Subject: Self-driving disinfection sprayer for our catalogue

We sell cleaning equipment to schools, clinics and offices. They disinfect rooms after hours and can't spare a person to carry a sprayer. We want a robot that drives through the rooms by itself and fills them with disinfecting mist. We expect to sell 300 a year, and aim for a factory cost of 5,000 euros and no more than 40,000 euros of tooling.

It should hold 16 litres of usable liquid and give at least 2.2 litres an hour, in droplets under 10 microns so that desks and paper stay dry. The mist must leave at least 1.1 m up, to all four sides. Our liquids are dilute hydrogen peroxide and hypochlorous acid; a leak must not reach the electronics. A cleaner fills it from a jug, no higher than 900 mm, sees without power when it is full, and drains it without tipping it.

It must turn on the spot in a 750 mm aisle, be at most 560 mm wide and 1.5 m tall, and weigh no more than 60 kg empty, for two people to lift. It drives at 0.3 m/s, climbs 8 degree ramps and crosses 15 mm sills. We need 4.5 hours on a charge, at 24 V and a mean draw of 150 W.

People will be about. It must stop at a stair edge even if its computer hangs, stand on a ramp with the power off, and still let a caretaker wheel it away. A 200 N shove on its top at 1.2 m, its body or its foot must not break anything.

It has to fit our charging dock. Two sprung tips sit one above the other, 94 and 110 mm over the floor, the upper one positive, giving 29.4 V and 7.5 A. The robot may arrive 25 mm off centre. A 38 kHz infrared beacon sits 160 mm up.

---

## What the rooms ask of it

The mass budget is 48.4 kg empty. Adding up the pieces gives about 53 kg, so I calculate with 70 kg filled.

- Standing on 8 degrees takes 70 × 9.81 × sin 8° = 96 N. With 2% rolling drag, climbing takes 110 N.
- At a ramp's foot, the front castor's contact is 151 mm ahead of the drive wheels and the rear ones 198 mm behind. A rigid base would lift its drive wheels 151 × tan 8° × 198/349 = 12 mm off the floor.
- A 200 N shove at 1.2 m loads the mast, its joint and the frame.

## Choices that set the layout

| Question | Chosen | Rejected | Why it loses |
|---|---|---|---|
| Making mist | Ultrasonic discs, 1.7 MHz: 0.34 (8πσ/ρf²)^⅓ ≈ 3 microns | Pressure nozzles | Droplets this fine need a high-pressure pump and fine filters |
| Liquid over the discs | Shallow basin with a weir | Discs on the tank's floor | The depth would change by over 200 mm as the tank empties |
| Steering | Two driven wheels on the centre line, three castors | Steered axle | Can't turn on the spot |
| Drive wheels | One sprung swing axle | Fixed wheels | 12 mm clear at the ramp's foot |
| | | Two separate arms | The tower leans on its springs |
| Large covers | Vacuum-formed ABS | Injection moulding | Moulds for 500 mm covers don't fit the tooling budget |

The battery and motors lie lowest. Above them come the lidar slot, the computer with the control board, and a removable fog module. The tank sits high enough for the filler to open in the body's top at 792 mm, within a jug's reach.

## Keeping both tyres on the floor

Both hub motors trail on aluminium arms clamped to one 17 mm shaft, so the wheels rise and sink together. The pivot is 150 mm ahead of the wheels. They can sink 14 mm and rise 15 mm.

Each spring (3.2 mm wire, 32 mm outside, 7 coils) gives 6.4 N/mm. Pressed from 84 to 50 mm it pushes with 217 N, 105 mm from the pivot. That puts 217 × 105/150 = 152 N on each tyre. With the axle's own weight, the pair bears about 396 N. The castors keep about 130 N empty and 290 N filled. Stiffer springs would improve grip but unload the castors.

| Drive | Needed | Available |
|---|---|---|
| Torque on the ramp, per wheel | 110 × 0.0825/2 = 4.5 N m | 6 N m rated, 18 peak |
| Speed at 0.3 m/s | 35 rpm | 160 rpm |
| Brakes, power off | 96 N at the tyres | 2 × 6/0.0825 = 145 N, if the floor grips |

If one tyre bears the whole 396 N, the shaft sees about 62 MPa in bending and 46 MPa in torsion at its flats. Together that makes √(62² + 3 × 46²) = 101 MPa, a third of the 305 MPa at which normalised C45 yields. Fatigue at the sharp ends of the flats must still be worked out.

## From tank to mist

A pump lifts liquid from the tank's floor into the basin. The surplus spills over a rim 32.5 mm above the discs, so their depth stays constant. The pump gives 1 L/min at 0.3 m, far above the atomizer's 2.6 L/h.

A fan draws outside air through a filter and drives the mist up a 75 mm PVC mast into four nozzles. What condenses runs back.

The tank has no hole in its floor. Its wall fittings lie over a drip pan, which drains through one pipe to below the bottom plate. Below the tray, liquid therefore runs only inside that pipe.

## Making 300 a year

| Pieces | Material | Process | What it asks of the shape |
|---|---|---|---|
| Bottom plate, decks | Steel S235, 5 and 3 mm | Laser, powder coat | Bare seats under posts, so paint can't creep |
| Fog module's tray | Stainless 304, 3 mm | Laser | Flat |
| Posts, guide rods | Free-cutting steel | Turning | Hexagon bar |
| Wheel arms | Aluminium 6061 | Milling | Worked from above and below |
| Skirt, ring, shoulder, body | ABS, 3 mm | Vacuum forming | Body split in two, with 1.2° of draft |
| Tank | HDPE, 4.5 mm | Rotomoulding | Round corners; openings cut afterwards |
| Tank lid, basin, mast | PVC | Routing, forming, turning | Standard sheet and pipe |
| Wet rods and brackets | Stainless 316 | Turning, laser and bend | Simple strips and bar |
| Fog head and its lid | ABS | Injection moulding | Drafted passages, closed by a separate lid |
| Air grille | PA12 | Powder printing | None: no tool |

The fog head is the exception to the low-tooling rule. It is small, and its four passages meet in one piece.

Motors with brakes, castors, pillow blocks, lidar, computer, atomizer, pump and fan are bought.

## Stopping without the computer

Eight sensors watch the floor. With the stop button and two safety edges they hold the contactor and both brakes through a circuit that needs no software. It acts in 30 ms, or 9 mm of travel. Braking then takes ½ × 70 × 0.3²/145 = 22 mm, for 31 mm in all.

Braking forwards unloads the tyres by 0.66 of the braking force, because the pivot is 99 mm high. At a friction of 0.3 they give 396 × 0.3/(1 + 0.66 × 0.3) = 99 N, and the stop grows to 41 mm.

## Leads, assembly and service

Each motor lead leaves through the hollow axle and loops up to a clip, with slack for the suspension. The trunk crosses the lidar slot in one 45 mm duct at the rear. At 340 mm from the lidar, this hides 7.6° of the view. Tank leads hang in drip loops before they reach their plugs.

The base is built upwards: castors, swing axle, battery, middle deck, skirts, top deck. The fog module is built on its own tray and bolted on with four screws. The cover goes over it, then the mast and head.

For service, removing the mast and four screws frees the cover. Wheels and castors unbolt from below; a wheel's leads unplug at the motor driver and, under the fog module, at the control board. With both skirts, the motor driver and the straps off, the battery lifts over the cross shaft and slides out to the front.

## Check against the brief

Seven changes are still to be worked out: a mast that folds, two front castors set wide apart, a soft front bumper, a grippier tread, a higher full mark, a splash cover for the fog board and its converter, and a battery with more capacity. The model that follows doesn't have them yet. They hold up the robot's release, as do the stopping tests at stairs.

| Target | Verdict |
|---|---|
| 16 L usable | Only just reached on paper: 18.1 L to the full mark, less 1.2 L below the pump's inlet, about 0.4 L displaced by what hangs in the tank, and the half litre that stays in the basin, below the atomizer's dry-run probe, leaves 16.0 L. A mark 8 mm lower would miss by half a litre. The overflow's mouth lies 37 mm above the mark. Nothing is spare for the tank's moulding tolerance, so the mark must go up by a margin still to be worked out |
| 2.2 L/h, under 10 microns | Rated 2.6 L/h, about 3 microns calculated; to be tested |
| Mist 1.1 m up, four sides | Met: lowest mouth at 1,270 mm |
| Liquids | Soak tests to be done. Hypochlorous acid can pit stainless steel, such as the atomizer's 304; if it does, the atomizer needs a titanium or plastic housing |
| Leak kept from electronics | Pan and pipe provided, but the fog board and its converter stand beside the pan and need a splash cover, which isn't drawn yet; to be tested |
| Filling, level, draining | Height met: filler at 792 mm, of 900 allowed; window marks 9 to 16 litres; drain hose through a side hatch. To be tested: how well the level shows through the tank's 4.5 mm wall, and the last 2 litres, which leave by siphon. Failing that, the tank needs a sight tube or a lower drain |
| 560 mm wide, 1.5 m tall, 750 mm aisle | Met: about 505 mm over the sensor bezels, 1,340 mm tall |
| 60 kg empty | Met on paper, at 48.4 budgeted or 53 summed; to be weighed |
| 0.3 m/s, 8° climb | Met by motor ratings, where the floor gives a friction of at least 0.24 forwards, or 0.34 in reverse |
| 15 mm sill | To be tested: from standstill, a drive tyre needs a friction of about 0.7, and a rear castor a pull of 2.3 times its load. A grippier tread must be tried; it helps the castors over too, as driving forwards presses the tyres down and lightens the castors |
| 4.5 h at 150 W | Met only with a new battery: with a tenth kept for brake release, the target takes 4.5 × 150/0.9 = 750 Wh. 28 Ah would last only 4.0 h, so the battery has 32 Ah, with denser cells, as there is no room for a bigger case. Its 768 Wh less a tenth give 4.6 h. Ageing by just over 2% uses up the margin, so it needs more capacity, and the buyer must say after how many charges the 4.5 h still count. Continuous fogging at about 190 W gives 3.6 h |
| Standing on a ramp | Met down to a friction of about 0.29; it slides below that, so the new tread must be tested on a damp ramp |
| Stopping at stairs | To be tested: sensors lead the castors by 64 mm forwards and 73 mm in reverse. After a change of direction it is only 16 and 27 mm until the castors have swung round, less than the 41 mm stop. So for the first 250 mm the motor driver itself allows no more than 0.1 m/s, which stops in 3 + 3.5 = 6.5 mm at a friction of 0.3 |
| Wheeling it away | Met by a release switch. If the battery has cut out completely, it can't feed the switch; then a small 24 V battery, supplied with the robot, is plugged into the charging socket, whose third pin leads to the switch |
| 200 N shove | Missed at top and body if the shove is steady: the empty robot tips over, and the fall may break something. The mast itself sees only 5.8 MPa, where PVC yields at about 50; its slotted foot, cemented joints and covers to be tested. At the robot's foot, the steel rails behind the skirt hold: 200 × 49 × 163/212 = 7,500 N mm, or 170 MPa where they are 7.3 mm wide, of S235's 235. Where the skirt has no rail, it must be tested or given one. Cure below |
| Dock | Met: contacts at both heights, the upper one positive, usable 32 mm to each side where 25 is asked; charge port for 29.4 V and 7.5 A; 38 kHz beacon receiver at 160 mm |
| Cost and tooling | Not costed; both must be before release, against 5,000 and 40,000 euros. Formed covers, a rotomoulded tank, standard pipe and laser-cut decks serve them |

Two weak spots remain. A steady push of 40 to 50 N at 1.2 m, diagonally forwards, tips the empty robot. The mast must fold on a sprung joint before the base tips, and the base needs two front castors set wide apart, with the floor sensors as far ahead of them as now. At the body's upper edge, even a robot ballasted to 60 kg holds only 60 × 9.81 × 0.195/0.76 = 151 N sideways, so it must also survive a fall unbroken. The safety edges have no travel, so a low obstacle missed by the other sensors is met at nearly full speed. The front one must become a soft bumper that yields by more than the 41 mm stop and keeps within 560 mm of width. A rear one would hold the contacts off the dock, so the motor driver limits reversing to 0.05 m/s, or ½ × 70 × 0.05² = 0.09 J.

design.py (build123d, millimetres) builds the pieces and their assembly, and ends with product, the parts list, where each made piece names the folder of its shop programs. Its other words: bodies: what moves as one, the first standing still; joins: how the copies of a body hold; joints: a tree, each at 0 in the pose drawn; holds_by: the pair that keeps a setting, or hand, or load; stops: copies that meet at the end of a range; rolls: how it runs on the floor; springs: their two ends; cables: drawn only; order: each copy with the way it comes from, and how far; show: about six seconds of the product at work; comes_out: pulls right out; along: threaded on before the wire is fixed; carries: the load of its use; yearly: how many are made in a year; spec: the ratings, loads, sizes and flows of such a product; turn: leaves its place by turning; drives: what moves each axis; tools: tool points with their payload. Part 1 of 4:

FILE: design.py
"""Autonomous spray disinfection robot: a two-wheel lidar base under a 16 L ultrasonic fogger. The front is +x."""

import functools
import math

from build123d import *


# ---- Threads and fasteners ----
PITCH = {3: 0.5, 4: 0.7, 5: 0.8, 6: 1, 12: 1.5, 20: 1.5, 44: 2}
CLEAR = {3: 3.4, 4: 4.5, 5: 5.5, 6: 6.6}
THREAD_DEPTH = {4: 12, 5: 15, 6: 18}  # blind holes
DRILL_PAST = 4  # core hole beyond the thread
BUTTON_HEAD = {3: (5.7, 1.65, 2), 4: (7.6, 2.2, 2.5), 5: (9.5, 2.75, 3), 6: (10.5, 3.3, 4)}  # ISO 7380: diameter, height, key
FLANGE_HEAD, POST_SCREW_L = (13.6, 1.2), 16  # ISO 7380-2 M6: diameter and thickness of the flange
CAP_HEAD = {4: (7, 4, 3), 5: (8.5, 5, 4)}  # ISO 4762
STANDOFFS = {3: (8, 6, 5.5), 4: (35, 6, 7)}  # height, stud, across flats
CLINCH, CLINCH_SHANK = {3: (4.2, 6.3, 1.5), 4: (5.4, 7.9, 2), 6: (8.7, 11, 4)}, 0.9  # nuts for sheet thinner than the thread: hole, diameter, height
EDGE = 0.5  # chamfer of turned ends and lead-ins

# ---- Frame ----
PLATE_Z, PLATE_T, PLATE_R = 70, 5, 243
PLATE_TOP = PLATE_Z + PLATE_T
DECK_T = 3
MID_Z, MID_R = 232, 219  # with the front skirt off, the lidar slides out under the ring
MID_TOP = MID_Z + DECK_T
TOP_Z, TOP_R = 290, 240
DECK_TOP = TOP_Z + DECK_T
TRAY_Z, TRAY_R = 356, 244
TRAY_TOP = TRAY_Z + DECK_T
SHEET_T, BEND_R = 2, 2  # all bent brackets
POST_ACROSS = 14  # hexagon bar
PILOT_D, PILOT_L, PILOT_HOLE, PILOT_LEAD = 8, 2, 8.4, 0.3  # at both ends of a post
BARE_SEAT = 16  # both faces of a plate are masked so wide round a post or rod: flange and shoulder bear on steel, not on paint
FRAME_POSTS = [(x, y) for x in (-120, 120) for y in (-166, 166)]
TRAY_POSTS = [(x, y) for x in (-130, 130) for y in (-150, 150)]
SLOT_POSTS = [(x, y) for x in (-105, 58) for y in (-145, 145)]
DUCT_AT, DUCT_D = (-160, 0), 45
DUCT_BORE, DUCT_HOLE, DUCT_RIM = 37, 42, 10  # the rim stands over the top deck
GROMMET_HOLE, GROMMET_BORE, GROMMET_RIM, GROMMET_LIP, GROMMET_BARB = 20, 15, 2.5, 2, 0.7
DOWNPIPE_AT, DOWNPIPE_D, DOWNPIPE_WALL = (-80, 132), 25, 1.5  # PVC pipe from the drip pan to the floor, in line with the lidar and a slot post
DOWNPIPE_Z, DOWNPIPE_L, DOWNPIPE_HOLE, PIPE_GROMMET = PLATE_Z - 6, 290, 27, (30, 24.6)  # its hole in the bottom plate; hole and bore of its grommets
LEAD_D, LEAD_BEND, LEAD_X, LEAD_Y = 7, 4, 75, 98  # the motor leads, their bend in diameters, and their clips under the middle deck
CLIP_W, CLIP_T, CLIP_REACH, CLIP_END, CLIP_HOLE = 10, 1.2, 11.5, 16.5, 4.4  # nylon P-clip

# ---- Hub motors ----
TYRE_D, TYRE_W, TYRE_EDGE, RIM_D = 165, 45, 9, 130
AXLE_Z, TRACK = TYRE_D / 2, 390
AXLE_D, AXLE_FLATS, AXLE_BORE, AXLE_END = 17, 14, 8, 75
HUB_BEARING_D, HUB_BEARING_W, HUB_BEARINGS = 35, 10, (-27, 8)  # 6003
STATOR_D, STATOR_W, STATOR_SLOTS, MAGNETS = 108, 24, 27, 30
DRUM_BORE, COVER_Z, COVER_T = 118, 18, 2.5
TRIM_RING, SPOKES, SPOKE_W, SPOKE_ANGLE = (53, 56), 3, 3.5, -75
BRAKE_D, BRAKE_L, BRAKE_DISC, BRAKE_DISC_T, BRAKE_GAP = 90, 19, 78, 2, 0.2  # on the hub's inner side
WHEEL_NOTCH = (184, 166)  # width, and where it starts from the middle
BRAKE_NOTCH, CARRIER_NOTCH, NOTCH_CORNER = (102, 149), (60, 80), 6  # a motor lead bent to 5 diameters clears the last by 10 at full droop
BRAKE_LEAD = (-32, 105)  # x and z where it leaves the brake's inner face

# ---- Suspension: both wheels trail on one swing axle, which can't roll against the frame ----
PILLOW, PILLOW_H, PILLOW_R, PILLOW_HOLES, PILLOW_SLOT = (85, 18, 7), 24, 23, 66, (9, 7)  # UP003: foot, height of the shaft, housing, bolts
PILLOW_RING, PILLOW_SHORT, PILLOW_LONG, PILLOW_GRUB = 25, 7, 13, 4  # its inner ring, and how far it reaches from the middle
PIVOT_X, PIVOT_Z = 150, PLATE_TOP + PILLOW_H  # ahead of the wheels and above them: driving presses them down, braking doesn't lift the tail
CARRIER_Y, CARRIER_W, CARRIER_BACK, SADDLE_L = 136, 32, 20, 44  # the back lies so far over the pivot
CLAMP_GAP, AXLE_PLAY = 0.3, 0.1
SADDLE_Z = CLAMP_GAP - AXLE_FLATS / 2
SADDLES = [(0, 0), (PIVOT_X, PIVOT_Z - AXLE_Z)]  # x and z from the axle: for the motor and for the cross shaft
CAP_SCREWS = [(x, y) for x in (-15, 15) for y in (-8, 8)]
AXLE_CAP_T, AXLE_CAP_HOLE = 8, 5.8  # 150 MPa under a clamp of 10 kN
SHAFT_L = 2 * CARRIER_Y + CARRIER_W
PILLOW_Y = CARRIER_Y - CARRIER_W / 2 - PILLOW_LONG
ROD_X, ROD_ACROSS = 45, 10
ROD_SLOT, ROD_SLOT_X = (23, 16), ROD_X - 0.5  # in the carrier: the rod keeps 1.8 over the whole swing, with the pivot 1.75 off its place either way
RODS = [(ROD_X, -CARRIER_Y), (ROD_X, CARRIER_Y)]
BUFFER_D, BUFFER_BORE, BUFFER_T = 24, 12, 6
# Each spring gives 6.4 N/mm, 217 N as fitted. With their own weight the wheels bear 396 N; the castors keep 130 N empty and 290 N filled.
SPRING_D, SPRING_WIRE, SPRING_COILS, SPRING_L, SPRING_FREE = 32, 3.2, 7, 50, 84
SPRING_Z = PIVOT_Z + CARRIER_BACK
SEAT_GAP, SEAT_HEAD, SLEEVE_D, SEAT_BORE = 12, 7, 24.5, 12
SLEEVE_L, ROD_L = SPRING_L - SEAT_GAP, SPRING_Z + SPRING_L - PLATE_TOP
SEAT_SCREW_L, ROD_THREAD = 35, 30  # with the axle on its buffers, the screw is 4 deep in the rod before it loads the spring

# ---- Castors ----
CASTOR_PLATE, CASTOR_T, CASTOR_HOLES, CASTOR_HOLE = 60, 2, 48, 6.2  # the castors' top plate
CASTOR_RACE, CASTOR_RACE_H, CASTOR_HUB, CASTOR_AXLE, CASTOR_W = 40, 8, 25, 6, 20
REAR_CASTORS, REAR_WHEEL, REAR_TRAIL = [(-175, -80), (-175, 80)], 50, 23
FRONT_CASTOR, FRONT_WHEEL, FRONT_TRAIL, FRONT_HUB = (175, 0), 60, 24, 46
BRIDGE, BRIDGE_HOLES = 102, 82  # plate over the front castor

# ---- Skirt ----
WALL, TRIM = 3, 1  # formed covers of the base, and room beyond a trimmed edge
SKIRT_R, RIM_Z, RIM_EDGE, RIM_SLOPE = 246, 238, 5, 6
LIP_R, LIP_Z, SEAM = 224, 243, 1
SKIRT_SCREWS = {"top": (4, (-12, 12), 221), "low": (4, (-22, 22), 133), "seam": (3, (-2.5,), 152)}  # thread, degrees from the seam, height
TAB_W, TAB_END, HANGER_R, HANGER_Y, HANGER_L = 18, 9, 232, 185, 210
TAB_R = round(math.sqrt((SKIRT_R - WALL) ** 2 - (TAB_W / 2) ** 2), 1)
HANGER_SCREWS = [(-60, -200), (60, -200)]
RAIL_R, RAIL_L, RAIL_FROM, RAIL_ROOM = SKIRT_R - WALL - 0.7, 236, 197, (228, 235)  # behind the skirt's foot; room for the tyre across and round
RAIL_HOLES, RAIL_TURNS = [(-106, 207), (106, 207)], (180, 270, 0)  # right, front, left
RECESS_X, RECESS_Z, RECESS_H, RECESS_DRAFT, RECESS_EDGE = -227, 174, 96, 8, 4
PANEL = (172, 88)
PANEL_HOLES, PANEL_WINDOW = (148, 68), (124, 60)
SWITCH_AT, SWITCH_HOLE, SOCKET_AT, SOCKET_HOLE = (40, 186), 23, (-40, 186), 20.2  # y, z; round rocker switch and GX20 socket
RELEASE_AT = (0, 186)  # y, z; a second rocker switch frees the brakes for pushing
CONTACT_ZS, CONTACT_L, CONTACT_H, CONTACT_R, CONTACT_SCREW, CONTACT_THREAD = (94, 110), 70, 9, 249.5, 22, 9  # for the dock
BLOCK_X, BLOCK, BLOCK_SCREW = -233, (18, 92, 43), 37
LOW_LIGHT_Z, LIGHT_H, LOW_LIGHT_T = 77, 8, 2.5
LOW_LIGHT_LEAD, LIGHT_LEAD_HOLE = 55, 5  # degrees from the middle of each half
BUMPER_S, BUMPER_EDGE, BUMPER_HALF = 7, 2, 67
BUMPER_GAP = 1.5  # under the skirt's trimmed foot, which can't pinch it
BUMPER_Z, BUMPER_LEAD, BUMPER_SLOT = PLATE_TOP + TRIM - BUMPER_GAP - BUMPER_S / 2, 35, (34, 5)  # its lead comes in by a slot in the plate, so many degrees from the middle
SENSOR_D, SENSOR_HOLE, SENSOR_NUT = 12, 12.4, (17, 4)  # M12 x 1
FRONT_CLIFFS = [(150, -172), (215, -63), (215, 63), (150, 172)]  # they watch the floor 150 ahead of the wheels and 64 ahead of the front castor
REAR_CLIFFS = [(-150, 172), (-225, 56), (-225, -56), (-150, -172)]  # in reverse 150 ahead of the wheels and 73 ahead of the rear castors, outside their swing
CLIFFS, CLIFF_Z, CLIFF_L = FRONT_CLIFFS + REAR_CLIFFS, 60, 45
DOCK_EYE_AT, DOCK_EYE, DOCK_EYE_L = (0, 160), (16, 4), 20  # y, z; its bezel

# ---- Ring ----
BASE_R, RING_Z, RING_EDGE = 250, TOP_Z - WALL, 6
RING_DRAFT = 1.2  # the wall leaves its forming tool
RING_OPENING = 214
RING_SCREWS = [(227 * math.cos(math.radians(a)), 227 * math.sin(math.radians(a))) for a in range(30, 360, 60)]
RANGER_Z, RANGER_BEZEL, RANGER_FACE = 319, 48, 38
RANGER_ANGLES = (-90, 0, 90)
RANGER_BODY, RANGER_DEEP = 36, 22  # M36 x 1.5
HIGH_LIGHT_W = 12
CUFF_SEAL = (6, 1.5)  # foam tape on the light strip, which the shoulder's rim squeezes by a third

# ---- Shoulder and body ----
SHOULDER_Z, CUFF_Z, CUFF_EDGE, CREASE_Z, COLLAR_H = TRAY_TOP + LIGHT_H + TRIM, 374, 8, 478, 14
CUFF_DRAFT = 2  # cuff and collar leave their forming tool
SLOPE_DOWN = 1  # inside, the slope begins and ends so much lower
BODY_L, BODY_TOP = 374, 792  # at the seam
BODY_W, BODY_WALL = 300, 3
BODY_LEAN, BODY_CORNER, BODY_EDGE = 1.6, 32, 14
BODY_DRAFT = 1.2  # the body is too deep to form whole: two drafted halves, bonded
BOND = 0.25  # glue gap
SHOULDER_SCREW = (156, 432)  # x, z
BRACKET_W, BRACKET_FOOT, BRACKET_HOLES, BRACKET_FACE, BRACKET_THREAD, BRACKET_PLAY = 10, 26, (-7, -19), 16, 10, 0.4
STOP_Z, STOP_DISH, STOP_SINK, STOP_HOLE = 414, (40, 56), 3, 16.2
STOP_HEAD, STOP_HEAD_H, STOP_RISE = 30, 7, 12
STOP_TRAVEL, STOP_DEEP = 3, 32
HATCH_Z, HATCH_DISH, HATCH_SINK, HATCH_HOLE = 408, (60, 76), 3, 50  # in the left slope: a hose reaches the tank's drain through it
HATCH_TAB = (20, 3, 6)  # on its rubber plug
GRILLE, GRILLE_CORNER, GRILLE_Z, GRILLE_LIP, GRILLE_T, GRILLE_SLOT = (160, 32), 5, 744, 7, 1.5, (34, 4)  # the cover's vent at the rear
STRIP, STRIP_Z = (215, 24), 605  # behind the body's seam
INTAKE_SLOT, INTAKE_SLOTS, INTAKE_PITCH = (50, 6), 6, 9.5  # in the top, over the fan
WINDOW, WINDOW_Z, PANE_LAP, PANE_CORNER = (20, 120), 571, 8, 6  # on the left side: the liquid shows through the tank's wall
TICKS, TICK, TICK_PITCH, FULL_Z = 8, (8, 0.2, 0.3), 13.5, 618  # a litre apart; the long one is 16 L

# ---- Mast and head ----
MAST_D, MAST_WALL, MAST_Z = 75, 3.6, 746  # PVC pipe 75 x 3.6
FOOT_D, FOOT_CONE, FOOT_H, FOOT_LAND, FOOT_BLEND, FOOT_Z = 110, (104, 82), 23, 1, 4, BODY_TOP + 0.3
FOOT_BORE, FOOT_ROOM, FOOT_DEEP = MAST_D + 0.35, 92, 8
MAST_PLAY, SEAL_LEAD, SEAL_CORD, SEAL_GROOVE, SEAL_WIDTH = 0.5, 1, 2.5, 79.4, 3.4  # pipe up to 75.3; O-ring 75 x 2.5, squeezed 12%, with silicone grease
BAYONET_Z, BAYONET_W, BAYONET_HALF = 14, 6, 5.5  # slot in the mast's foot end: its height, its width, and half its way round
MAST_SEAT, MAST_SEAT_L = 68.5, 28  # bored in the top end
SOCKET_D, SOCKET_SPIGOT, SOCKET_TOP, SOCKET_SEAL, MAST_HOLE = 90, 80, 798, 788, 93
HEAD_Z, HEAD_TURN, HEAD_CROWN = 1241, 240, 54
HEAD_WALL = 2.5
HEAD_FILLET = HEAD_WALL / 2  # in the passages' corners and at the plug's root
HEAD_DRAFT = 1.5  # the nozzles leave their mould, and a lid closes them
HEAD_COLLAR, HEAD_DRUM = (100, 12), (90, 42)  # diameter, height
HEAD_SEAT, HEAD_SEAL, HEAD_SPIGOT, HEAD_RIM, HEAD_RABBET = 10, 5, 86, 2, 1.2
HEAD_PLUG, HEAD_PLUG_L, HEAD_PLUG_DRAFT = MAST_SEAT - 0.3, 25, 1  # stands in the mast, so that a knock can't lever the head off
NOZZLES = {  # by angle: the side outline (floor's root, lower lip, upper lip, roof's root) and the half widths at the axis and at the lower lip
    0: ([(20, 9), (95, 67), (90, 99), (0, 30)], (46, 25)),
    90: ([(30, 7), (88, 29), (80, 62), (0, 44)], (37, 25)),
    180: ([(25, 8), (92, 50), (86, 82), (0, 30)], (43, 25)),
}
NOZZLES[270] = NOZZLES[90]
MAST_L = HEAD_Z + HEAD_SEAT - MAST_Z

# ---- Tank and atomizer ----
PAN_T, PAN_H, PAN_DRAFT, PAN_EDGE, PAN_ROOM = 2, 30, 3, 5, 6.5  # the rim stands so far outside the tank's widest
BAY_X, BAY_END, BAY_CORNER = (-100, 28), 198, 8  # the pan runs out under the tank's fittings, inside the shoulder
SCUPPER_D, SCUPPER_BORE, SCUPPER_L, SCUPPER_FLANGE, SCUPPER_HOLE = 20, 17, 16, (30, 3), 33  # under the pan's floor; its hole in the tray
TANK_PAD, TANK_PAD_T, TANK_PAD_SQUEEZED = (280, 220), 12, 8  # soft EPDM, 4 kPa: it bears the tank, and takes up 1% of its height either way
TANK_Z, TANK_H = TRAY_TOP + PAN_T + TANK_PAD_SQUEEZED, 354
TANK, TANK_CORNER, TANK_EDGE, TANK_WALL, TANK_DRAFT = (320, 264), 40, 10, 4.5, 1  # 18.1 L stand at the top tick; 16 of them become mist
TANK_TOP = TANK_Z + TANK_H
MOUTH, MOUTH_CORNER = (252, 196), 20
RIVET_NUT_HOLE, RIVET_NUT_HEAD = 7, 1  # the lid is screwed down on the heads
GASKET_W, GASKET_T, GASKET_SQUEEZED, GASKET_ROOM = 10, 5, 3.5, 1  # closed-cell EPDM, in a groove round the mouth
GROOVE_DEEP = GASKET_SQUEEZED - RIVET_NUT_HEAD
LID, LID_T, LID_Z, LID_EAR = (310, 254), 10, TANK_TOP + RIVET_NUT_HEAD, 11
LID_TOP, CEMENT = LID_Z + LID_T, 0.1  # play of the spigots that are cemented into the lid
LID_SCREWS = [(x, y) for x in (-143, 143) for y in (-40, 40)] + [(x, y) for x in (-100, 0, 100) for y in (-115, 115)]
STAY_D, STAYS = 10, [(x, y) for x in (-158, 158) for y in (-128, 128)]
BULKHEAD, PORT, PORT_HOLE, PORT_NUT, PORT_BORE = 12, 20, 20.5, (24, 6), 9.5  # threads in the basin and in the tank
PORT_Z, PORT_XS = 404, (-62, 0)  # in the tank's left wall, over the pan: overflow, drain
PORT_SEAL_D, PORT_SEAL_T, PORT_SEAL_SQUEEZED = 30, 2, 1.6
ELBOW_THREAD, ELBOW_BACK, ELBOW_LEG, ELBOW_BORE, ELBOW_SOCKET = 24, 16, 28, 12, 10
OVERFLOW_D, OVERFLOW_WALL, OVERFLOW_L = 16, 1.2, 233  # PVC pipe; its mouth lies 37 over the top tick and 8 under the weir
FITTING_THREAD, FITTING_NUT = 10, (24, 12)  # overflow outlet and drain coupling screw onto the elbows
OUTLET_D, OUTLET_REACH, OUTLET_LEG, OUTLET_FLAP = 18, 23, 20, (4, 1)  # the flap's depth in the mouth, and its thickness
COUPLING_D, COUPLING_L, COUPLING_SLEEVE, COUPLING_MOUTH, COUPLING_VALVE = 22, 46, (26, 12), (14, 16), 3
FILLER_AT, FILLER_D, FILLER_SPIGOT, FILLER_TOP, FILLER_THREAD, FILLER_THREAD_L, FILLER_BORE = (-97, 0), 60, 52, 775, 44, 20, 45
FILLER_SEAT, FILLER_SEAT_DEEP = 51.8, 2.4  # O-ring 46 x 3
CAP_D, CAP_H, CAP_PLUG, CAP_GRIP, CAP_BAR, CAP_GRIP_DEEP, CAP_HOLE = 66, 17, 16, 52, 10, 11, 70
CUP_D, CUP_FLOOR, CUP_SEAL_T, CUP_SEAL_SQUEEZED = 86, 6, 8, 6  # round the cap; closed-cell EPDM seals it to the body
CUP_TOP = BODY_TOP - BODY_WALL - CUP_SEAL_SQUEEZED
BASIN_Y, BASIN_Z, BASIN_X, BASIN_W = -20, 606, (-78, 102), 98  # inside
BASIN_T, BASIN_CORNER, BASIN_EDGE, BASIN_DRAFT = 2, 12, 4, 3
ATOMIZER_FLANGE, ATOMIZER_SLOTS, ATOMIZER_L, ATOMIZER_H, PROBE_H = (140.8, 84.6, 0.8), (125.6, 58), 111.8, 27.5, 48
DISCS = [(-35, -24), (10, -24), (-11, 24), (34, 24)]
DISC_SINK, DISC_DEPTH = 3, 32.5  # the discs lie so far under their clamp rings, and under the basin's rim, which is the weir
BASIN_H, STANDPIPE_H = ATOMIZER_H - DISC_SINK + DISC_DEPTH, 68
BASIN_RODS = [(x * ATOMIZER_SLOTS[0] / 2, BASIN_Y + y * ATOMIZER_SLOTS[1] / 2) for x in (-1, 1) for y in (-1, 1)]
BASIN_ROD_Z = BASIN_Z + ATOMIZER_FLANGE[2]
PUMP_AT, VALVE_AT = (86, 8), (86, -48)
LEVEL_AT, LEVEL_L = (-6, -86), 340
PUMP, PUMP_HOLES, PUMP_INLET, BARB_D, BARB_L, HOSE_D = (38, 32, 34), 24, 6, 8, 15, 12
LEG_X, LEG_Y, LEG_W, LEG_Z, LEG_FOOT, LEG_FLANGE = 116, -13, 70, 382, 54, 24
LEG_SCREWS = [(100, -36), (100, 10)]
PUMP_Z = LEG_Z + SHEET_T
HOSE_Z = PUMP_Z + PUMP[2] + 4
HOSE_L = BASIN_Z - BASIN_T - 5 - HOSE_Z
FAN_AT, FAN_S, FAN_T, FAN_P, FAN_BORE, FAN_HUB, FAN_BLADES = (80, 56), 60, 25, 50, 57, 31, 7
INTAKE_D, INTAKE_WALL, INTAKE_L, INTAKE_LEAD = 90, 3.5, 46, (3, 6)  # PVC pipe round the fan; the hole for the fan's lead, cemented shut, and its height
INTAKE_SEAL, FILTER_D, FILTER_T = (96, 78, 12), 84, 10  # closed-cell EPDM; open-cell foam, 30 pores an inch
BAFFLE_W, BAFFLE_FRONT, BAFFLE_BACK, BAFFLE_LEG, BAFFLE_ANGLE, BAFFLE_HOLE = 64, 32, 35, 66, 130, 52
GLANDS = {"atomizer": (82, -20), "valve": (-56, -86), "pump": (-31, -86)}
GLAND_H = 21

# ---- Electrics ----
BATTERY_X, BATTERY = -10, (200, 150, 100)
PAD, PAD_CORNER, PAD_T, PAD_SQUEEZED = (190, 140), 8, 6, 4
BATTERY_Z = PLATE_TOP + SHEET_T + PAD_SQUEEZED
CRADLE_NOTCH = (80, CARRIER_NOTCH[1])  # beside each motor lead: width, and where it starts from the middle
CRADLE_W, CRADLE_H, STRAP_W, STRAP_FOOT, STRAP_X, STRAP_Y = 196, 30, 25, 21, 55, 90
STRAP_SCREWS = [(BATTERY_X + x, y) for x in (-STRAP_X, STRAP_X) for y in (-STRAP_Y, STRAP_Y)]
DRIVER_AT, DRIVER, DRIVER_HOLES = (PIVOT_X, 0), (97, 150, 31), (76, 140)
DRIVER_Z = PLATE_TOP + STANDOFFS[4][0]
FUSES_AT, FUSES, FUSES_HOLES = (-160, 0), (60, 70, 32), (0, 82)
CONTACTOR_AT, CONTACTOR, CONTACTOR_HOLES = (-92, -124), (44, 36, 50), (56, 0)
LIDAR_AT, LIDAR_S, LIDAR_BASE, LIDAR_H, LIDAR_HOLES = (180, 0), 56, 22, 51, 43
LIDAR_GROMMET = (122, 0)
COMPUTER_AT, COMPUTER, COMPUTER_HOLES = (115, 0), (120, 150, 44), (90, 162)
CONVERTER_AT, CONVERTER, CONVERTER_HOLES = (-10, -135), (58, 58, 28), (70, 0)
SPEAKER_AT, SPEAKER_D, SPEAKER_H, SPEAKER_HOLES = (-20, 140), 52, 20, (64, 0)
BOOST_AT, BOOST, BOOST_HOLES = (78, -168), (54, 50, 26), (66, 0)
EAR_T, BOARD_T, BOARD_CORNER = 2, 1.6, 3
CONTROL_AT, CONTROL, CONTROL_HOLES = (-55, 0), (110, 160), (100, 130)
CONTROL_Z = DECK_TOP + STANDOFFS[3][0]
CONTROL_PLUGS = {"supply": (-46, -38), "coil": (-46, -19), "can": (-46, -6), "front light": (-46, 7), "rear light": (-46, 18), "stop": (-46, 31), "high light": (-46, 44),
                 "converter": (-12, -52), "fog": (8, -52), "right ranger": (28, -52), "host": (46, -20), "front ranger": (46, 20), "left ranger": (28, 52),
                 "cliff 1": (-29, 53), "cliff 2": (-16, 53), "cliff 3": (-3, 53), "cliff 4": (10, 53), "front edge": (12, 40), "rear edge": (24, 40), "dock": (40, 40),
                 "cliff 5": (-29, 74), "cliff 6": (-16, 74), "cliff 7": (-3, 74), "cliff 8": (10, 74), "release": (-27, -74), "right brake": (-10, -74), "left brake": (2, -74)}
FOG_AT, FOG, FOG_HOLES = (-25, -175), (100, 60), (90, 50)
FOG_Z = TRAY_TOP + STANDOFFS[3][0]
FOG_PLUGS = {"supply": (-43, -12), "link": (-43, 8), "valve": (-22, 23), "pump": (-6, 23), "level": (10, 23), "fan": (26, 23), "boost": (43, -10)}
TRAY_GROMMETS = {"stop": (-200, 35), "fog": (-100, -170)}
LEAD_PLUGS, LEAD_PLUG_D, LEAD_PLUG_L, LEAD_PLUG_Z = {"stop": (-212, -45), "light": (-190, 103)}, 10, 40, 7  # on the tray

UP, DOWN = (Align.CENTER, Align.CENTER, Align.MIN), (Align.CENTER, Align.CENTER, Align.MAX)
X, Y, Z = Vector(1, 0, 0), Vector(0, 1, 0), Vector(0, 0, 1)


def tan(degrees):
    return math.tan(math.radians(degrees))


def polar(r, degrees):
    return r * math.cos(math.radians(degrees)), r * math.sin(math.radians(degrees))


def grid(pitch, at=(0, 0)):
    """Two or four holes about a middle."""
    return sorted({(at[0] + i * pitch[0] / 2, at[1] + k * pitch[1] / 2) for i in (-1, 1) for k in (-1, 1)})


def facing(point, way, across=None):
    """The place at a point whose z looks along a way."""
    return Plane(point, x_dir=across, z_dir=way).location


def turned(outline):
    """A solid of revolution about z, from (radius, z) corners."""
    with BuildPart() as part:
        with BuildSketch(Plane.XZ):
            Polygon(*outline, align=None)
        revolve(axis=Axis.Z)
    return part.part


def blind_thread(size, depth=None):
    """A tapped hole from z = 0 down, with its core hole and the drill's point."""
    depth, core = depth or THREAD_DEPTH[size], (size - PITCH[size]) / 2
    end = depth + DRILL_PAST
    return turned([(0, 0), (size / 2, 0), (size / 2, -depth), (core, -depth), (core, -end), (0, -end - core / tan(59))])


def pierced(outline, thickness, holes):
    """A flat piece on z = 0 with round holes: (diameter, places) each."""
    with BuildPart() as plate:
        with BuildSketch():
            add(outline)
            for d, places in holes:
                with Locations(*places):
                    Circle(d / 2, mode=Mode.SUBTRACT)
        extrude(amount=thickness)
    return plate.part


def disc(r):
    with BuildSketch() as outline:
        Circle(r)
    return outline.sketch


def rounded(length, width, corner):
    with BuildSketch() as outline:
        RectangleRounded(length, width, corner)
    return outline.sketch


def washer(outside, bore, thickness):
    return pierced(disc(outside / 2), thickness, [(bore, [(0, 0)])])


def bent(middle, width, plane=Plane.XZ):
    """A strip of sheet whose middle runs through these corners."""
    with BuildPart() as strip:
        with BuildSketch(plane):
            with BuildLine():
                FilletPolyline(*middle, radius=BEND_R + SHEET_T / 2)
                offset(amount=SHEET_T / 2, side=Side.BOTH, kind=Kind.INTERSECTION)
            make_face()
            for end, before in ((middle[0], middle[1]), (middle[-1], middle[-2])):  # square ends
                with Locations(Location(end, math.degrees(math.atan2(end[1] - before[1], end[0] - before[0])))):
                    Rectangle(SHEET_T, 2 * SHEET_T, align=(Align.MIN, Align.CENTER), mode=Mode.SUBTRACT)
        extrude(amount=width / 2, both=True)
    return strip.part


def tub(length, width, corner, height, draft, edge, both=False):
    """A solid on z = 0 that widens upward to length x width, with a round edge below, or at both ends."""
    less = height * tan(draft)
    with BuildPart() as solid:
        for z, inset in ((0, less), (height, 0)):
            with BuildSketch(Plane.XY.offset(z)):
                RectangleRounded(length - 2 * inset, width - 2 * inset, corner - inset)
        loft(ruled=True)
        rims = solid.edges().group_by(Axis.Z)
        fillet(rims[0] + rims[-1] if both else rims[0], edge)
    return solid.part


# ================ Frame ================

CASTOR_SCREWS = [p for at in REAR_CASTORS for p in grid((CASTOR_HOLES,) * 2, at)]
BLOCK_SCREWS = grid((0, 2 * BLOCK_SCREW), (BLOCK_X + BLOCK[0] / 2, 0))
PILLOW_SCREWS = grid((PILLOW_HOLES, 2 * PILLOW_Y), (PIVOT_X, 0))
BOTH_HANGERS = HANGER_SCREWS + [(-x, -y) for x, y in HANGER_SCREWS]
BRIDGE_SCREWS = grid((BRIDGE_HOLES,) * 2, FRONT_CASTOR)
RAIL_SCREWS = [tuple((Rot(0, 0, turn) * Pos(x, y)).position)[:2] for turn in RAIL_TURNS for x, y in RAIL_HOLES]
CLIP_SCREWS = grid((0, 2 * (LEAD_Y + CLIP_REACH)), (LEAD_X, 0))
DECK_SCREWS = grid(COMPUTER_HOLES, COMPUTER_AT) + grid(CONVERTER_HOLES, CONVERTER_AT) + grid(SPEAKER_HOLES, SPEAKER_AT)
TAPPED = {  # through threads in flat pieces, by size
    "bottom plate": {5: STRAP_SCREWS + BRIDGE_SCREWS + RAIL_SCREWS, 4: grid(DRIVER_HOLES, DRIVER_AT) + grid(FUSES_HOLES, FUSES_AT) + grid(CONTACTOR_HOLES, CONTACTOR_AT)},
    "top deck": {3: grid(CONTROL_HOLES, CONTROL_AT)},
    "module tray": {3: grid(FOG_HOLES, FOG_AT)},
}
DRILLED = {  # holes for clinch nuts: diameter, places
    "bottom plate": (CLINCH[6][0], CASTOR_SCREWS + PILLOW_SCREWS),
    "castor bridge": (CLINCH[6][0], grid((CASTOR_HOLES,) * 2)),
    "middle deck": (CLINCH[4][0], CLIP_SCREWS),
    "top deck": (CLINCH[4][0], RING_SCREWS + DECK_SCREWS),
    "module tray": (CLINCH[4][0], grid(BOOST_HOLES, BOOST_AT)),
}
BARE = {  # seats that are masked against the powder coat
    "bottom plate": FRAME_POSTS + RODS + PILLOW_SCREWS,
    "middle deck": FRAME_POSTS + SLOT_POSTS,
    "top deck": SLOT_POSTS + TRAY_POSTS,
}


def bottom_blank():
    with BuildSketch() as outline:
        Circle(PLATE_R)
        for width, start in (WHEEL_NOTCH, BRAKE_NOTCH, CARRIER_NOTCH):
            with Locations((0, start + PLATE_R / 2), (0, -start - PLATE_R / 2)):
                RectangleRounded(width, PLATE_R, NOTCH_CORNER, mode=Mode.SUBTRACT)
        with Locations(FRONT_CASTOR):
            RectangleRounded(CASTOR_PLATE + 2, CASTOR_PLATE + 2, 5, mode=Mode.SUBTRACT)
        with PolarLocations(PLATE_R, 2, BUMPER_LEAD):
            SlotOverall(*BUMPER_SLOT, mode=Mode.SUBTRACT)
    return pierced(outline.sketch, PLATE_T, [(PILOT_HOLE, FRAME_POSTS), (CLEAR[5], RODS + BLOCK_SCREWS), (SENSOR_HOLE, CLIFFS), (DOWNPIPE_HOLE, [DOWNPIPE_AT]),
                                             DRILLED["bottom plate"], *TAPPED["bottom plate"].items()])


def open_edges(plate):
    """The bottom plate's outline and the front castor's window, on its underside."""
    underside = plate.faces().sort_by(Axis.Z)[0]
    return underside.outer_wire(), underside.inner_wires().sort_by(SortBy.LENGTH)[-1]


def make_bottom_plate():
    """Its edges are broken below, where hands lift the robot."""
    with BuildPart() as plate:
        add(bottom_blank())
        chamfer([edge for wire in open_edges(plate.part) for edge in wire.edges()], EDGE)
    return plate.part


def make_castor_bridge():
    return pierced(rounded(BRIDGE, BRIDGE, 8), PLATE_T, [(CLEAR[5], grid((BRIDGE_HOLES,) * 2)), DRILLED["castor bridge"]])


def make_middle_deck():
    return pierced(disc(MID_R), DECK_T, [(PILOT_HOLE, FRAME_POSTS + SLOT_POSTS), (CLEAR[4], BOTH_HANGERS), (CLEAR[3], grid((LIDAR_HOLES,) * 2, LIDAR_AT)),
                                         (DUCT_HOLE, [DUCT_AT]), (GROMMET_HOLE, [LIDAR_GROMMET]), (PIPE_GROMMET[0], [DOWNPIPE_AT]), DRILLED["middle deck"]])


def make_top_deck():
    sound = [SPEAKER_AT] + [(SPEAKER_AT[0] + x, SPEAKER_AT[1] + y) for x, y in (polar(13, a) for a in range(0, 360, 60))]
    return pierced(disc(TOP_R), DECK_T, [(PILOT_HOLE, TRAY_POSTS + SLOT_POSTS), (DUCT_HOLE, [DUCT_AT]), (PIPE_GROMMET[0], [DOWNPIPE_AT]), (8, sound),
                                         DRILLED["top deck"], *TAPPED["top deck"].items()])


def make_module_tray():
    return pierced(disc(TRAY_R), DECK_T, [(PILOT_HOLE, TRAY_POSTS), (CLEAR[5], STAYS + BRACKET_SCREWS), (GROMMET_HOLE, TRAY_GROMMETS.values()), (SCUPPER_HOLE, [DOWNPIPE_AT]),
                                          DRILLED["module tray"], *TAPPED["module tray"].items()])


POSTS = {  # across flats, length between the shoulders, thread and length of the pilot at both ends, and the thread's depth if not the usual
    "frame post": (POST_ACROSS, MID_Z - PLATE_TOP, 6, PILOT_L),
    "slot post": (POST_ACROSS, TOP_Z - MID_TOP, 6, PILOT_L),
    "tray post": (POST_ACROSS, TRAY_Z - DECK_TOP, 6, PILOT_L),
    "guide rod": (ROD_ACROSS, ROD_L, 5, 0, ROD_THREAD),
}
SPACERS = {  # diameter, length, thread at both ends
    "tank stay": (STAY_D, LID_Z - TRAY_TOP, 5),
    "basin rod": (STAY_D, LID_Z - BASIN_ROD_Z, 4),
}


def spacer(d, length, thread):
    with BuildPart() as rod:
        Cylinder(d / 2, length, align=UP)
        chamfer(rod.edges().filter_by(GeomType.CIRCLE), EDGE)
        with Locations(Pos(0, 0, length), Rot(180, 0, 0)):
            add(blind_thread(thread), mode=Mode.SUBTRACT)
    return rod.part


def post_end(across, pilot):
    """Diameter and depth of the corners that are turned on a post's end, out past the corners of its hexagon."""
    nose = [(PILOT_D - 2 * PILOT_LEAD, 0), (PILOT_D, PILOT_LEAD), (PILOT_D, pilot)] if pilot else []
    return [*nose, (across - 2 * EDGE, pilot), (across - 2 * EDGE + 4, pilot + 2)]


def post(across, length, thread, pilot, depth=None):
    """The tip of its lower pilot is z = 0."""
    whole, end = length + 2 * pilot, [(d / 2, z) for d, z in post_end(across, pilot)]
    with BuildPart() as bar:
        add(hexagon(across, 0, whole))
        add(turned([(0, 0), *end, *[(r, whole - z) for r, z in end[::-1]], (0, whole)]), mode=Mode.INTERSECT)
        with Locations(Pos(0, 0, whole), Rot(180, 0, 0)):
            add(blind_thread(thread, depth), mode=Mode.SUBTRACT)
    return bar.part


def make_frame_post():
    return post(*POSTS["frame post"])


def make_slot_post():
    return post(*POSTS["slot post"])


def make_tray_post():
    return post(*POSTS["tray post"])


DUCT_L, DUCT_SPIGOT = DECK_TOP + DUCT_RIM - MID_Z, DUCT_HOLE - 0.5


def make_cable_duct():
    """Carries the harness across the lidar slot; a spigot stands in each deck."""
    with BuildPart() as duct:
        Cylinder(DUCT_SPIGOT / 2, DUCT_L, align=UP)
        Cylinder(DUCT_BORE / 2, DUCT_L, align=UP, mode=Mode.SUBTRACT)
        chamfer(duct.edges().filter_by(GeomType.CIRCLE), EDGE)
        with BuildSketch(Plane.XY.offset(DECK_T)):
            Circle(DUCT_D / 2)
            Circle(DUCT_BORE / 2, mode=Mode.SUBTRACT)
        extrude(amount=TOP_Z - MID_TOP)
    return duct.part


# ================ Suspension ================

def swing(x, z, face):
    """Degrees that the wheels rise until a level face of the carrier, so high over the pivot, meets a point of the frame."""
    behind, above = PIVOT_X - x, z - PIVOT_Z
    return round(math.degrees(math.atan2(above, behind) - math.asin(face / math.hypot(behind, above))), 2)


# The wheels go 14.5 down and 15.5 up. They sink 12 at the foot of an 8 degree ramp, and 8.5 with the front castor on a step of 15.
DROOP = -swing(ROD_X - BUFFER_D / 2, PLATE_TOP + BUFFER_T, SADDLE_Z)
BUMP = swing(ROD_X - SLEEVE_D / 2 + EDGE, SPRING_Z + SEAT_GAP, CARRIER_BACK)


def make_guide_rod():
    return post(*POSTS["guide rod"])


def make_wheel_carrier():
    """About the wheel's axle. A cap squeezes the flats of the axle, and another those of the cross shaft, against the floor of a slot."""
    rear, front, top, belly = -SADDLE_L / 2, PIVOT_X + SADDLE_L / 2, SPRING_Z - AXLE_Z, PIVOT_Z - AXLE_Z + SADDLE_Z
    with BuildPart() as carrier:
        with BuildSketch(Plane.XZ):
            Polygon((rear, SADDLE_Z), (-rear, SADDLE_Z), (-rear, belly), (front, belly), (front, top), (rear, top), align=None)
            with Locations(*SADDLES):
                Rectangle(AXLE_D + AXLE_PLAY, AXLE_FLATS, mode=Mode.SUBTRACT)
        extrude(amount=CARRIER_W / 2, both=True)
        with BuildSketch(Plane.XY.offset(top)):
            with Locations((ROD_SLOT_X, 0)):
                SlotOverall(*ROD_SLOT)
        extrude(amount=belly - top, mode=Mode.SUBTRACT)
        chamfer([edge for face in carrier.faces().filter_by(Axis.Z) for mouth in face.inner_wires() for edge in mouth.edges()], EDGE)
        with Locations(*[facing((at + x, y, z + SADDLE_Z), -Z) for at, z in SADDLES for x, y in CAP_SCREWS]):
            add(blind_thread(5), mode=Mode.SUBTRACT)
    return carrier.part


def make_cross_shaft():
    """Ties the two carriers together, so that the wheels rise and sink as one."""
    with BuildPart() as shaft:
        Cylinder(AXLE_D / 2, SHAFT_L, align=UP)
        chamfer(shaft.edges().filter_by(GeomType.CIRCLE), EDGE)
        with Locations(*[(0, side * (AXLE_FLATS + AXLE_D) / 2, z) for side in (-1, 1) for z in (0, SHAFT_L - CARRIER_W)]):
            Box(AXLE_D, AXLE_D, CARRIER_W, align=UP, mode=Mode.SUBTRACT)
    return shaft.part


def make_axle_cap():
    return pierced(rounded(SADDLE_L + 2, CARRIER_W, 3), AXLE_CAP_T, [(AXLE_CAP_HOLE, CAP_SCREWS)])


def make_spring_seat():
    """Its screw draws it down on the rod, and so loads the spring. Its sleeve guides the spring and ends the wheels' way up."""
    with BuildPart() as seat:
        Cylinder(SLEEVE_D / 2, SLEEVE_L, align=UP)
        Hole(SEAT_BORE / 2)
        with Locations((0, 0, SLEEVE_L)):
            Cylinder(SPRING_D / 2, SEAT_HEAD, align=UP)
        rims = seat.edges().filter_by(GeomType.CIRCLE).group_by(Axis.Z)
        chamfer(rims[0] + rims[-1], EDGE)
        Hole(CLEAR[5] / 2)
    return seat.part


def make_spring():
    return washer(SPRING_D, SPRING_D - 2 * SPRING_WIRE, SPRING_L)


def make_droop_buffer():
    return washer(BUFFER_D, BUFFER_BORE, BUFFER_T)


def make_pillow_block():
    """Stands on z = 0, its bore along y; housing, outer ring and balls as one."""
    with BuildPart() as block:
        with BuildSketch():
            SlotOverall(*PILLOW[:2])
            with Locations(*grid((PILLOW_HOLES, 0))):
                SlotOverall(*PILLOW_SLOT, mode=Mode.SUBTRACT)
        extrude(amount=PILLOW[2])
        with BuildSketch(Plane.XZ):
            Rectangle(1.6 * PILLOW_R, PILLOW_H, align=(Align.CENTER, Align.MIN))
            with Locations((0, PILLOW_H)):
                Circle(PILLOW_R)
                Circle(PILLOW_RING / 2 + 0.03, mode=Mode.SUBTRACT)
        extrude(amount=PILLOW[1] / 2, both=True)
    return block.part


def make_pillow_ring():
    """The inner ring, with two grub screws in its long end."""
    with BuildPart() as ring:
        with Locations((0, 0, -PILLOW_SHORT)):
            Cylinder(PILLOW_RING / 2, PILLOW_SHORT + PILLOW_LONG, align=UP)
        with Locations(*[facing((0, 0, PILLOW_LONG - PILLOW_GRUB / 2), polar(1, angle)) for angle in (30, 150)]):
            Cylinder(0.45 * PILLOW_GRUB, PILLOW_RING / 2 + 1, align=UP)
        Hole(AXLE_D / 2 + 0.01)
    return ring.part


# ================ Hub motor: z points away from the robot ================

def make_hub_stator():
    shoulder = TRACK / 2 - CARRIER_Y - CARRIER_W / 2
    with BuildPart() as stator:
        with BuildSketch():
            Circle(STATOR_D / 2)
            Circle(STATOR_D / 2 - 22, mode=Mode.SUBTRACT)
            with PolarLocations(STATOR_D / 2, STATOR_SLOTS):
                Rectangle(8, 3, mode=Mode.SUBTRACT)
        extrude(amount=STATOR_W / 2, both=True)
        with BuildSketch():  # end windings
            Circle(STATOR_D / 2 - 5)
            Circle(STATOR_D / 2 - 18, mode=Mode.SUBTRACT)
        extrude(amount=STATOR_W / 2 + 4, both=True)
        Cylinder(STATOR_D / 2 - 20, 4)  # web, which carries the encoder
        with Locations((0, 0, -AXLE_END)):
            Cylinder(AXLE_D / 2, AXLE_END + COVER_Z - 1, align=UP)
            Cylinder(AXLE_BORE / 2, AXLE_END - 4, align=UP, mode=Mode.SUBTRACT)
        with Locations(*[(0, side * (AXLE_FLATS + AXLE_D) / 2, -shoulder) for side in (-1, 1)]):
            Box(AXLE_D, AXLE_D, AXLE_END, align=DOWN, mode=Mode.SUBTRACT)
    return stator.part


def make_hub_rotor():
    half, seat, face = TYRE_W / 2, HUB_BEARING_D / 2, COVER_Z + COVER_T
    back = HUB_BEARINGS[0]
    with BuildPart() as rotor:
        add(turned([(seat, back), (seat + 5, back), (seat + 9, -half), (RIM_D / 2, -half), (RIM_D / 2, half), (DRUM_BORE / 2 + 1, half), (DRUM_BORE / 2, face),
                    (DRUM_BORE / 2, 3 - half), (seat + 5, 3 - half), (seat + 5, back + HUB_BEARING_W), (seat, back + HUB_BEARING_W)]))
        with Locations((0, 0, back)):
            add(washer(BRAKE_DISC, HUB_BEARING_D, BRAKE_DISC_T))
        with PolarLocations(STATOR_D / 2 + 3, MAGNETS):
            Box(4.6, 10, STATOR_W)
        with BuildSketch(Plane.XY.offset(face)):  # bright ring, spokes and boss over the cover
            Circle(TRIM_RING[1])
            Circle(TRIM_RING[0], mode=Mode.SUBTRACT)
            Circle(12)
            with PolarLocations(RIM_D / 4, SPOKES, SPOKE_ANGLE):
                Rectangle(RIM_D / 2 - 4, SPOKE_W)
        extrude(amount=1.5)
    return rotor.part


def make_hub_brake():
    """Keyed to the axle. Its springs clamp the rotor's disc unless its coil is fed; drawn released, as a closed case."""
    front, r, room = -TYRE_W / 2 - 1, BRAKE_D / 2, BRAKE_DISC / 2 + 1
    armature, plate = HUB_BEARINGS[0] - BRAKE_GAP, HUB_BEARINGS[0] + BRAKE_DISC_T + BRAKE_GAP
    return turned([(AXLE_D / 2, front - BRAKE_L), (r - 1, front - BRAKE_L), (r, front - BRAKE_L + 1), (r, front), (room - 12, front), (room - 12, plate),
                   (room, plate), (room, armature), (AXLE_D / 2, armature)])


def make_hub_cover():
    seat, inner = HUB_BEARING_D / 2, HUB_BEARINGS[1]
    return turned([(0, COVER_Z), (seat, COVER_Z), (seat, inner), (seat + 5, inner), (seat + 5, COVER_Z), (DRUM_BORE / 2, COVER_Z), (DRUM_BORE / 2, COVER_Z + COVER_T), (0, COVER_Z + COVER_T)])


def make_hub_bearing():
    return washer(HUB_BEARING_D, AXLE_D + 0.06, HUB_BEARING_W)


def make_tyre():
    with BuildPart() as tyre:
        Cylinder(TYRE_D / 2, TYRE_W)
        fillet(tyre.edges().filter_by(GeomType.CIRCLE), TYRE_EDGE)
        Hole(RIM_D / 2)
    return tyre.part


# ================ Castors: the plate's top is z = 0, the wheel trails at -x ================

def make_castor_plate():
    crown = 2 * CASTOR_T + CASTOR_RACE_H
    with BuildPart() as plate:
        with Locations((0, 0, -CASTOR_T)):
            add(pierced(rounded(CASTOR_PLATE, CASTOR_PLATE, 5), CASTOR_T, [(CASTOR_HOLE, grid((CASTOR_HOLES,) * 2))]))
            Cone(0.46 * CASTOR_RACE, 0.36 * CASTOR_RACE, 0.45 * CASTOR_RACE_H, align=DOWN)  # upper ball race
        Cylinder(CASTOR_AXLE / 2 + 1, crown + 0.4, align=DOWN)  # king pin, riveted under the fork
        with Locations((0, 0, -crown - 0.2)):
            Cone(0.6 * CASTOR_AXLE, CASTOR_AXLE, 1.6, align=DOWN)
    return plate.part


def castor_fork(wheel, height, trail):
    top, axle, wide = -CASTOR_T - CASTOR_RACE_H, wheel / 2 - height, CASTOR_HUB + 2 * CASTOR_T
    with BuildPart() as fork:
        with BuildSketch(Plane.YZ):  # a crown and two legs
            with Locations((0, top - height)):
                RectangleRounded(wide, 2 * height, 2.5 * CASTOR_T)
                RectangleRounded(CASTOR_HUB, 2 * height - 2 * CASTOR_T, 1.5 * CASTOR_T, mode=Mode.SUBTRACT)
        extrude(amount=wheel, both=True)
        with BuildSketch(Plane.XZ):
            Polygon((CASTOR_RACE / 2, top), (-CASTOR_RACE / 2, top), (-trail - 8, axle + 2), (-trail - 5, axle - 7), (-trail + 5, axle - 7), (CASTOR_RACE / 2, top - CASTOR_RACE_H), align=None)
        extrude(amount=wheel, both=True, mode=Mode.INTERSECT)
        with Locations((0, 0, top)):
            Cone(CASTOR_RACE / 2, 0.46 * CASTOR_RACE, 0.55 * CASTOR_RACE_H, align=UP)  # lower ball race
            Cylinder(CASTOR_AXLE / 2 + 1.1, 3 * CASTOR_RACE_H, mode=Mode.SUBTRACT)
        with Locations(facing((-trail, 0, axle), Y)):
            Cylinder(CASTOR_AXLE / 2, wide + 8)
        with BuildSketch(*[Plane((-trail, side * wide / 2, axle), X, side * Y) for side in (-1, 1)]):  # bolt head and nut
            RegularPolygon(5, 6, major_radius=False)
        extrude(amount=3.5)
    return fork.part


def make_rear_fork():
    return castor_fork(REAR_WHEEL, PLATE_Z, REAR_TRAIL)


def make_front_fork():
    return castor_fork(FRONT_WHEEL, PLATE_TOP, FRONT_TRAIL)

def castor_wheel(d, edge):
    with BuildPart() as wheel:
        Cylinder(d / 2, CASTOR_W)
        fillet(wheel.edges().filter_by(GeomType.CIRCLE), edge)
        with Locations((0, 0, -CASTOR_W / 2), (0, 0, CASTOR_W / 2)):
            Cylinder(0.35 * d, 0.6 * CASTOR_W, mode=Mode.SUBTRACT)
        Cylinder(CASTOR_AXLE + 1, CASTOR_HUB - 0.4)
        Hole(CASTOR_AXLE / 2 + 0.1)
    return wheel.part


def make_rear_wheel():
    return castor_wheel(REAR_WHEEL, 3)


def tread_rib():
    """Keys the cast tread to the hub."""
    with BuildPart() as rib:
        Cylinder(FRONT_HUB / 2 + 2, CASTOR_W / 3)
        Hole(FRONT_HUB / 2)
    return rib.part


def make_front_hub():
    with BuildPart() as hub:
        add([castor_wheel(FRONT_HUB, 0.3), tread_rib()])
    return hub.part


def make_front_tread():
    with BuildPart() as tread:
        Cylinder(FRONT_WHEEL / 2, CASTOR_W)
        fillet(tread.edges().filter_by(GeomType.CIRCLE), 3)
        Hole(FRONT_HUB / 2)
        add(tread_rib(), mode=Mode.SUBTRACT)
    return tread.part


# ================ Covers of the base: drawn at their height on the robot ================

def skirt_drum(inset, foot, top):
    """The skirt as a solid, or with inset its inside: a drum, a sloping rim and an upright lip."""
    rim = RIM_Z - inset * tan(45 - RIM_SLOPE / 2)
    with BuildPart() as drum:
        with BuildSketch(Plane.XZ) as outline:
            Polygon((0, foot), (SKIRT_R - inset, foot), (SKIRT_R - inset, rim), (LIP_R - inset, rim + (SKIRT_R - LIP_R) * tan(RIM_SLOPE)), (LIP_R - inset, top), (0, top), align=None)
            fillet(outline.vertices().group_by(Axis.X)[-1].sort_by(Axis.Y)[-1], RIM_EDGE - inset)
            fillet(outline.vertices().group_by(Axis.X)[1].sort_by(Axis.Y)[0], 1 + inset)
        revolve(axis=Axis.Z)
    return drum.part


def skirt_recess(inset):
    """The flat let into the rear half for the service panel."""
    half, deep = RECESS_H / 2 + inset * tan(45 - RECESS_DRAFT / 2), 40
    with BuildPart() as recess:
        with BuildSketch(Plane.XZ) as outline:
            with Locations((RECESS_X + inset, RECESS_Z)):
                Polygon((0, -half), (0, half), (-deep, half + deep * tan(RECESS_DRAFT)), (-deep, -half - deep * tan(RECESS_DRAFT)), align=None)
            fillet(outline.vertices().group_by(Axis.X)[-1], RECESS_EDGE / 2 + inset)
        extrude(amount=SKIRT_R, both=True)
    return recess.part


def skirt_solid(middle, inset, foot, top):
    """The drum that the half with its middle at this angle is cut from."""
    with BuildPart() as solid:
        add(skirt_drum(inset, foot, top))
        if middle:
            add(skirt_recess(inset), mode=Mode.SUBTRACT)
            drum = solid.faces().filter_by(GeomType.CYLINDER).sort_by(SortBy.AREA)[-1]
            fillet(drum.inner_wires()[0].edges(), RECESS_EDGE - inset)
    return solid.part


def on_skirt(angle, z, r=SKIRT_R):
    return facing((*polar(r, angle), z), (*polar(1, angle), 0))


def skirt_screws(row):
    _, angles, z = SKIRT_SCREWS[row]
    return [on_skirt(seam + angle, z) for seam in (-90, 90) for angle in angles]


def skirt_holes(middle):
    """Diameter and place of the radial holes in the half whose middle lies at this angle."""
    way = Vector(polar(1, middle))
    screws = [(CLEAR[size], place) for row, (size, _, _) in SKIRT_SCREWS.items() for place in skirt_screws(row) if place.position.dot(way) > 0]
    return screws + [(LIGHT_LEAD_HOLE, on_skirt(middle + LOW_LIGHT_LEAD, LOW_LIGHT_Z + LIGHT_H / 2))]


def skirt_half(middle):
    with BuildPart() as half:
        add(skirt_solid(middle, 0, PLATE_TOP + TRIM, LIP_Z))
        add(skirt_solid(middle, WALL, PLATE_Z, LIP_Z + 5), mode=Mode.SUBTRACT)
        split(bisect_by=Plane((*polar(SEAM / 2, middle), 0), z_dir=(*polar(1, middle), 0)))
        for d, place in skirt_holes(middle):
            with Locations(place):
                Cylinder(d / 2, 4 * WALL, mode=Mode.SUBTRACT)
    return half.part


def make_front_skirt():
    return skirt_half(0)


def rear_windows():
    """Cut-outs of the rear half, seen from behind (y, z): for the panel's parts and the two charge contacts."""
    with BuildSketch() as windows:
        with Locations((0, RECESS_Z)):
            RectangleRounded(*PANEL_WINDOW, 8)
        with Locations(*[(0, z) for z in CONTACT_ZS]):
            RectangleRounded(CONTACT_L + 3, CONTACT_H + 2, 3.5)
    return windows.sketch


def make_rear_skirt():
    with BuildPart() as skirt:
        add(skirt_half(180))
        with BuildSketch(Plane.YZ):
            add(rear_windows())
            with Locations(*grid(PANEL_HOLES, (0, RECESS_Z))):
                Circle(CLEAR[4] / 2)
        extrude(amount=-BASE_R, mode=Mode.SUBTRACT)
    return skirt.part


HANGER_TABS = [(size, angle - 90, z) for size, angles, z in SKIRT_SCREWS.values() for angle in angles]


def hanger_base():
    with BuildSketch() as base:
        Circle(HANGER_R)
        with Locations((0, -HANGER_Y)):
            Rectangle(HANGER_L, HANGER_R, align=(Align.CENTER, Align.MAX), mode=Mode.INTERSECT)
    return base.sketch


HANGER_Z = MID_Z - SHEET_T


def hanger_tab(z):
    """The middle of the sheet in a tab that points along x and takes a screw at this height."""
    leg = TAB_R - SHEET_T / 2
    return [(HANGER_R - 6, SHEET_T / 2), (leg, SHEET_T / 2), (leg, z - TAB_END - HANGER_Z)]


def make_skirt_hanger():
    """Hangs under the middle deck, its underside on z = 0; five tabs take the screws on both sides of a seam."""
    with BuildPart() as hanger:
        add(pierced(hanger_base(), SHEET_T, [(CLINCH[4][0], HANGER_SCREWS)]))
        for size, angle, z in HANGER_TABS:
            add(bent(hanger_tab(z), TAB_W), rotation=(0, 0, angle))
            with Locations(on_skirt(angle, z - HANGER_Z, TAB_R)):
                Cylinder(CLINCH[size][0] / 2, 3 * SHEET_T, mode=Mode.SUBTRACT)
    return hanger.part


def make_skirt_rail():
    """Lies on the bottom plate and takes a knock on the skirt's foot; at the sides it bridges the wheel's notch."""
    with BuildSketch() as room:
        Rectangle(WHEEL_NOTCH[0], 2 * RAIL_ROOM[0])
        Circle(RAIL_ROOM[1], mode=Mode.INTERSECT)
    with BuildSketch() as outline:
        Circle(RAIL_R)
        with Locations((0, RAIL_FROM)):
            Rectangle(RAIL_L, RAIL_R, align=(Align.CENTER, Align.MIN), mode=Mode.INTERSECT)
        add(room.sketch, mode=Mode.SUBTRACT)
        fillet(outline.vertices().filter_by(lambda v: v.Y < RAIL_ROOM[0] - 1), 3)
    return pierced(outline.sketch, PLATE_T, [(CLEAR[5], RAIL_HOLES)])


def make_service_panel():
    """Its x is the robot's -y."""
    units = [(d, [(-y, z - RECESS_Z)]) for d, (y, z) in ((SWITCH_HOLE, SWITCH_AT), (SWITCH_HOLE, RELEASE_AT), (SOCKET_HOLE, SOCKET_AT), (SENSOR_HOLE, DOCK_EYE_AT))]
    return pierced(rounded(*PANEL, 6), SHEET_T, [(CLEAR[4], grid(PANEL_HOLES)), *units])


CONTACT_SCREWS = [(y, z) for z in CONTACT_ZS for y in (-CONTACT_SCREW, CONTACT_SCREW)]


def make_contact_block():
    with BuildPart() as block:
        Box(*BLOCK, align=UP)
        with Locations(*[facing((0, y, z - PLATE_TOP), X) for y, z in CONTACT_SCREWS]):
            Cylinder(CLEAR[4] / 2, BLOCK[0], mode=Mode.SUBTRACT)
        with Locations(*[facing((0, y, 0), -Z) for y in (-BLOCK_SCREW, BLOCK_SCREW)]):
            add(blind_thread(5), mode=Mode.SUBTRACT)
    return block.part


def contact_outline():
    """The back lies on x = 0; the face follows the skirt."""
    with BuildSketch() as outline:
        with Locations((-BLOCK_X, 0)):
            Circle(CONTACT_R)
        Rectangle(CONTACT_R, CONTACT_L, align=(Align.MAX, Align.CENTER), mode=Mode.INTERSECT)
        fillet(outline.vertices().group_by(Axis.X)[0], 3)
    return outline.sketch


def make_charge_contact():
    with BuildPart() as contact:
        extrude(contact_outline(), amount=CONTACT_H / 2, both=True)
        with Locations(*[facing((0, y, 0), X) for y in (-CONTACT_SCREW, CONTACT_SCREW)]):
            add(blind_thread(4, CONTACT_THREAD), mode=Mode.SUBTRACT)
    return contact.part


def make_low_light():
    with BuildPart() as light:
        with BuildSketch(Plane.XZ) as section:
            with Locations((SKIRT_R, 0)):
                Rectangle(LOW_LIGHT_T, LIGHT_H, align=(Align.MIN, Align.MIN))
            fillet(section.vertices().group_by(Axis.X)[-1], 1.5)
        revolve(axis=Axis.Z)
        split(bisect_by=Plane.YZ.offset(SEAM / 2))
    return light.part


def make_high_light():
    with BuildPart() as light:
        with BuildSketch(Plane.XZ) as section:
            with Locations((BASE_R, 0)):
                Rectangle(HIGH_LIGHT_W, LIGHT_H, align=(Align.MAX, Align.MIN))
            fillet(section.vertices().group_by(Axis.X)[-1], 1)
        revolve(axis=Axis.Z)
    return light.part


def make_cuff_seal():
    return washer(2 * BASE_R - 2, 2 * (BASE_R - 1 - CUFF_SEAL[0]), CUFF_SEAL[1])


def make_safety_edge():
    with BuildPart() as edge:
        with BuildSketch(Plane.XZ.rotated((0, 0, -BUMPER_HALF))) as section:
            with Locations((PLATE_R, 0)):
                Rectangle(BUMPER_S, BUMPER_S, align=(Align.MIN, Align.CENTER))
            fillet(section.vertices().group_by(Axis.X)[-1], BUMPER_EDGE)
        revolve(axis=Axis.Z, revolution_arc=2 * BUMPER_HALF)
    return edge.part


def ring_radius(z):
    return BASE_R - (TRAY_TOP - z) * tan(RING_DRAFT)
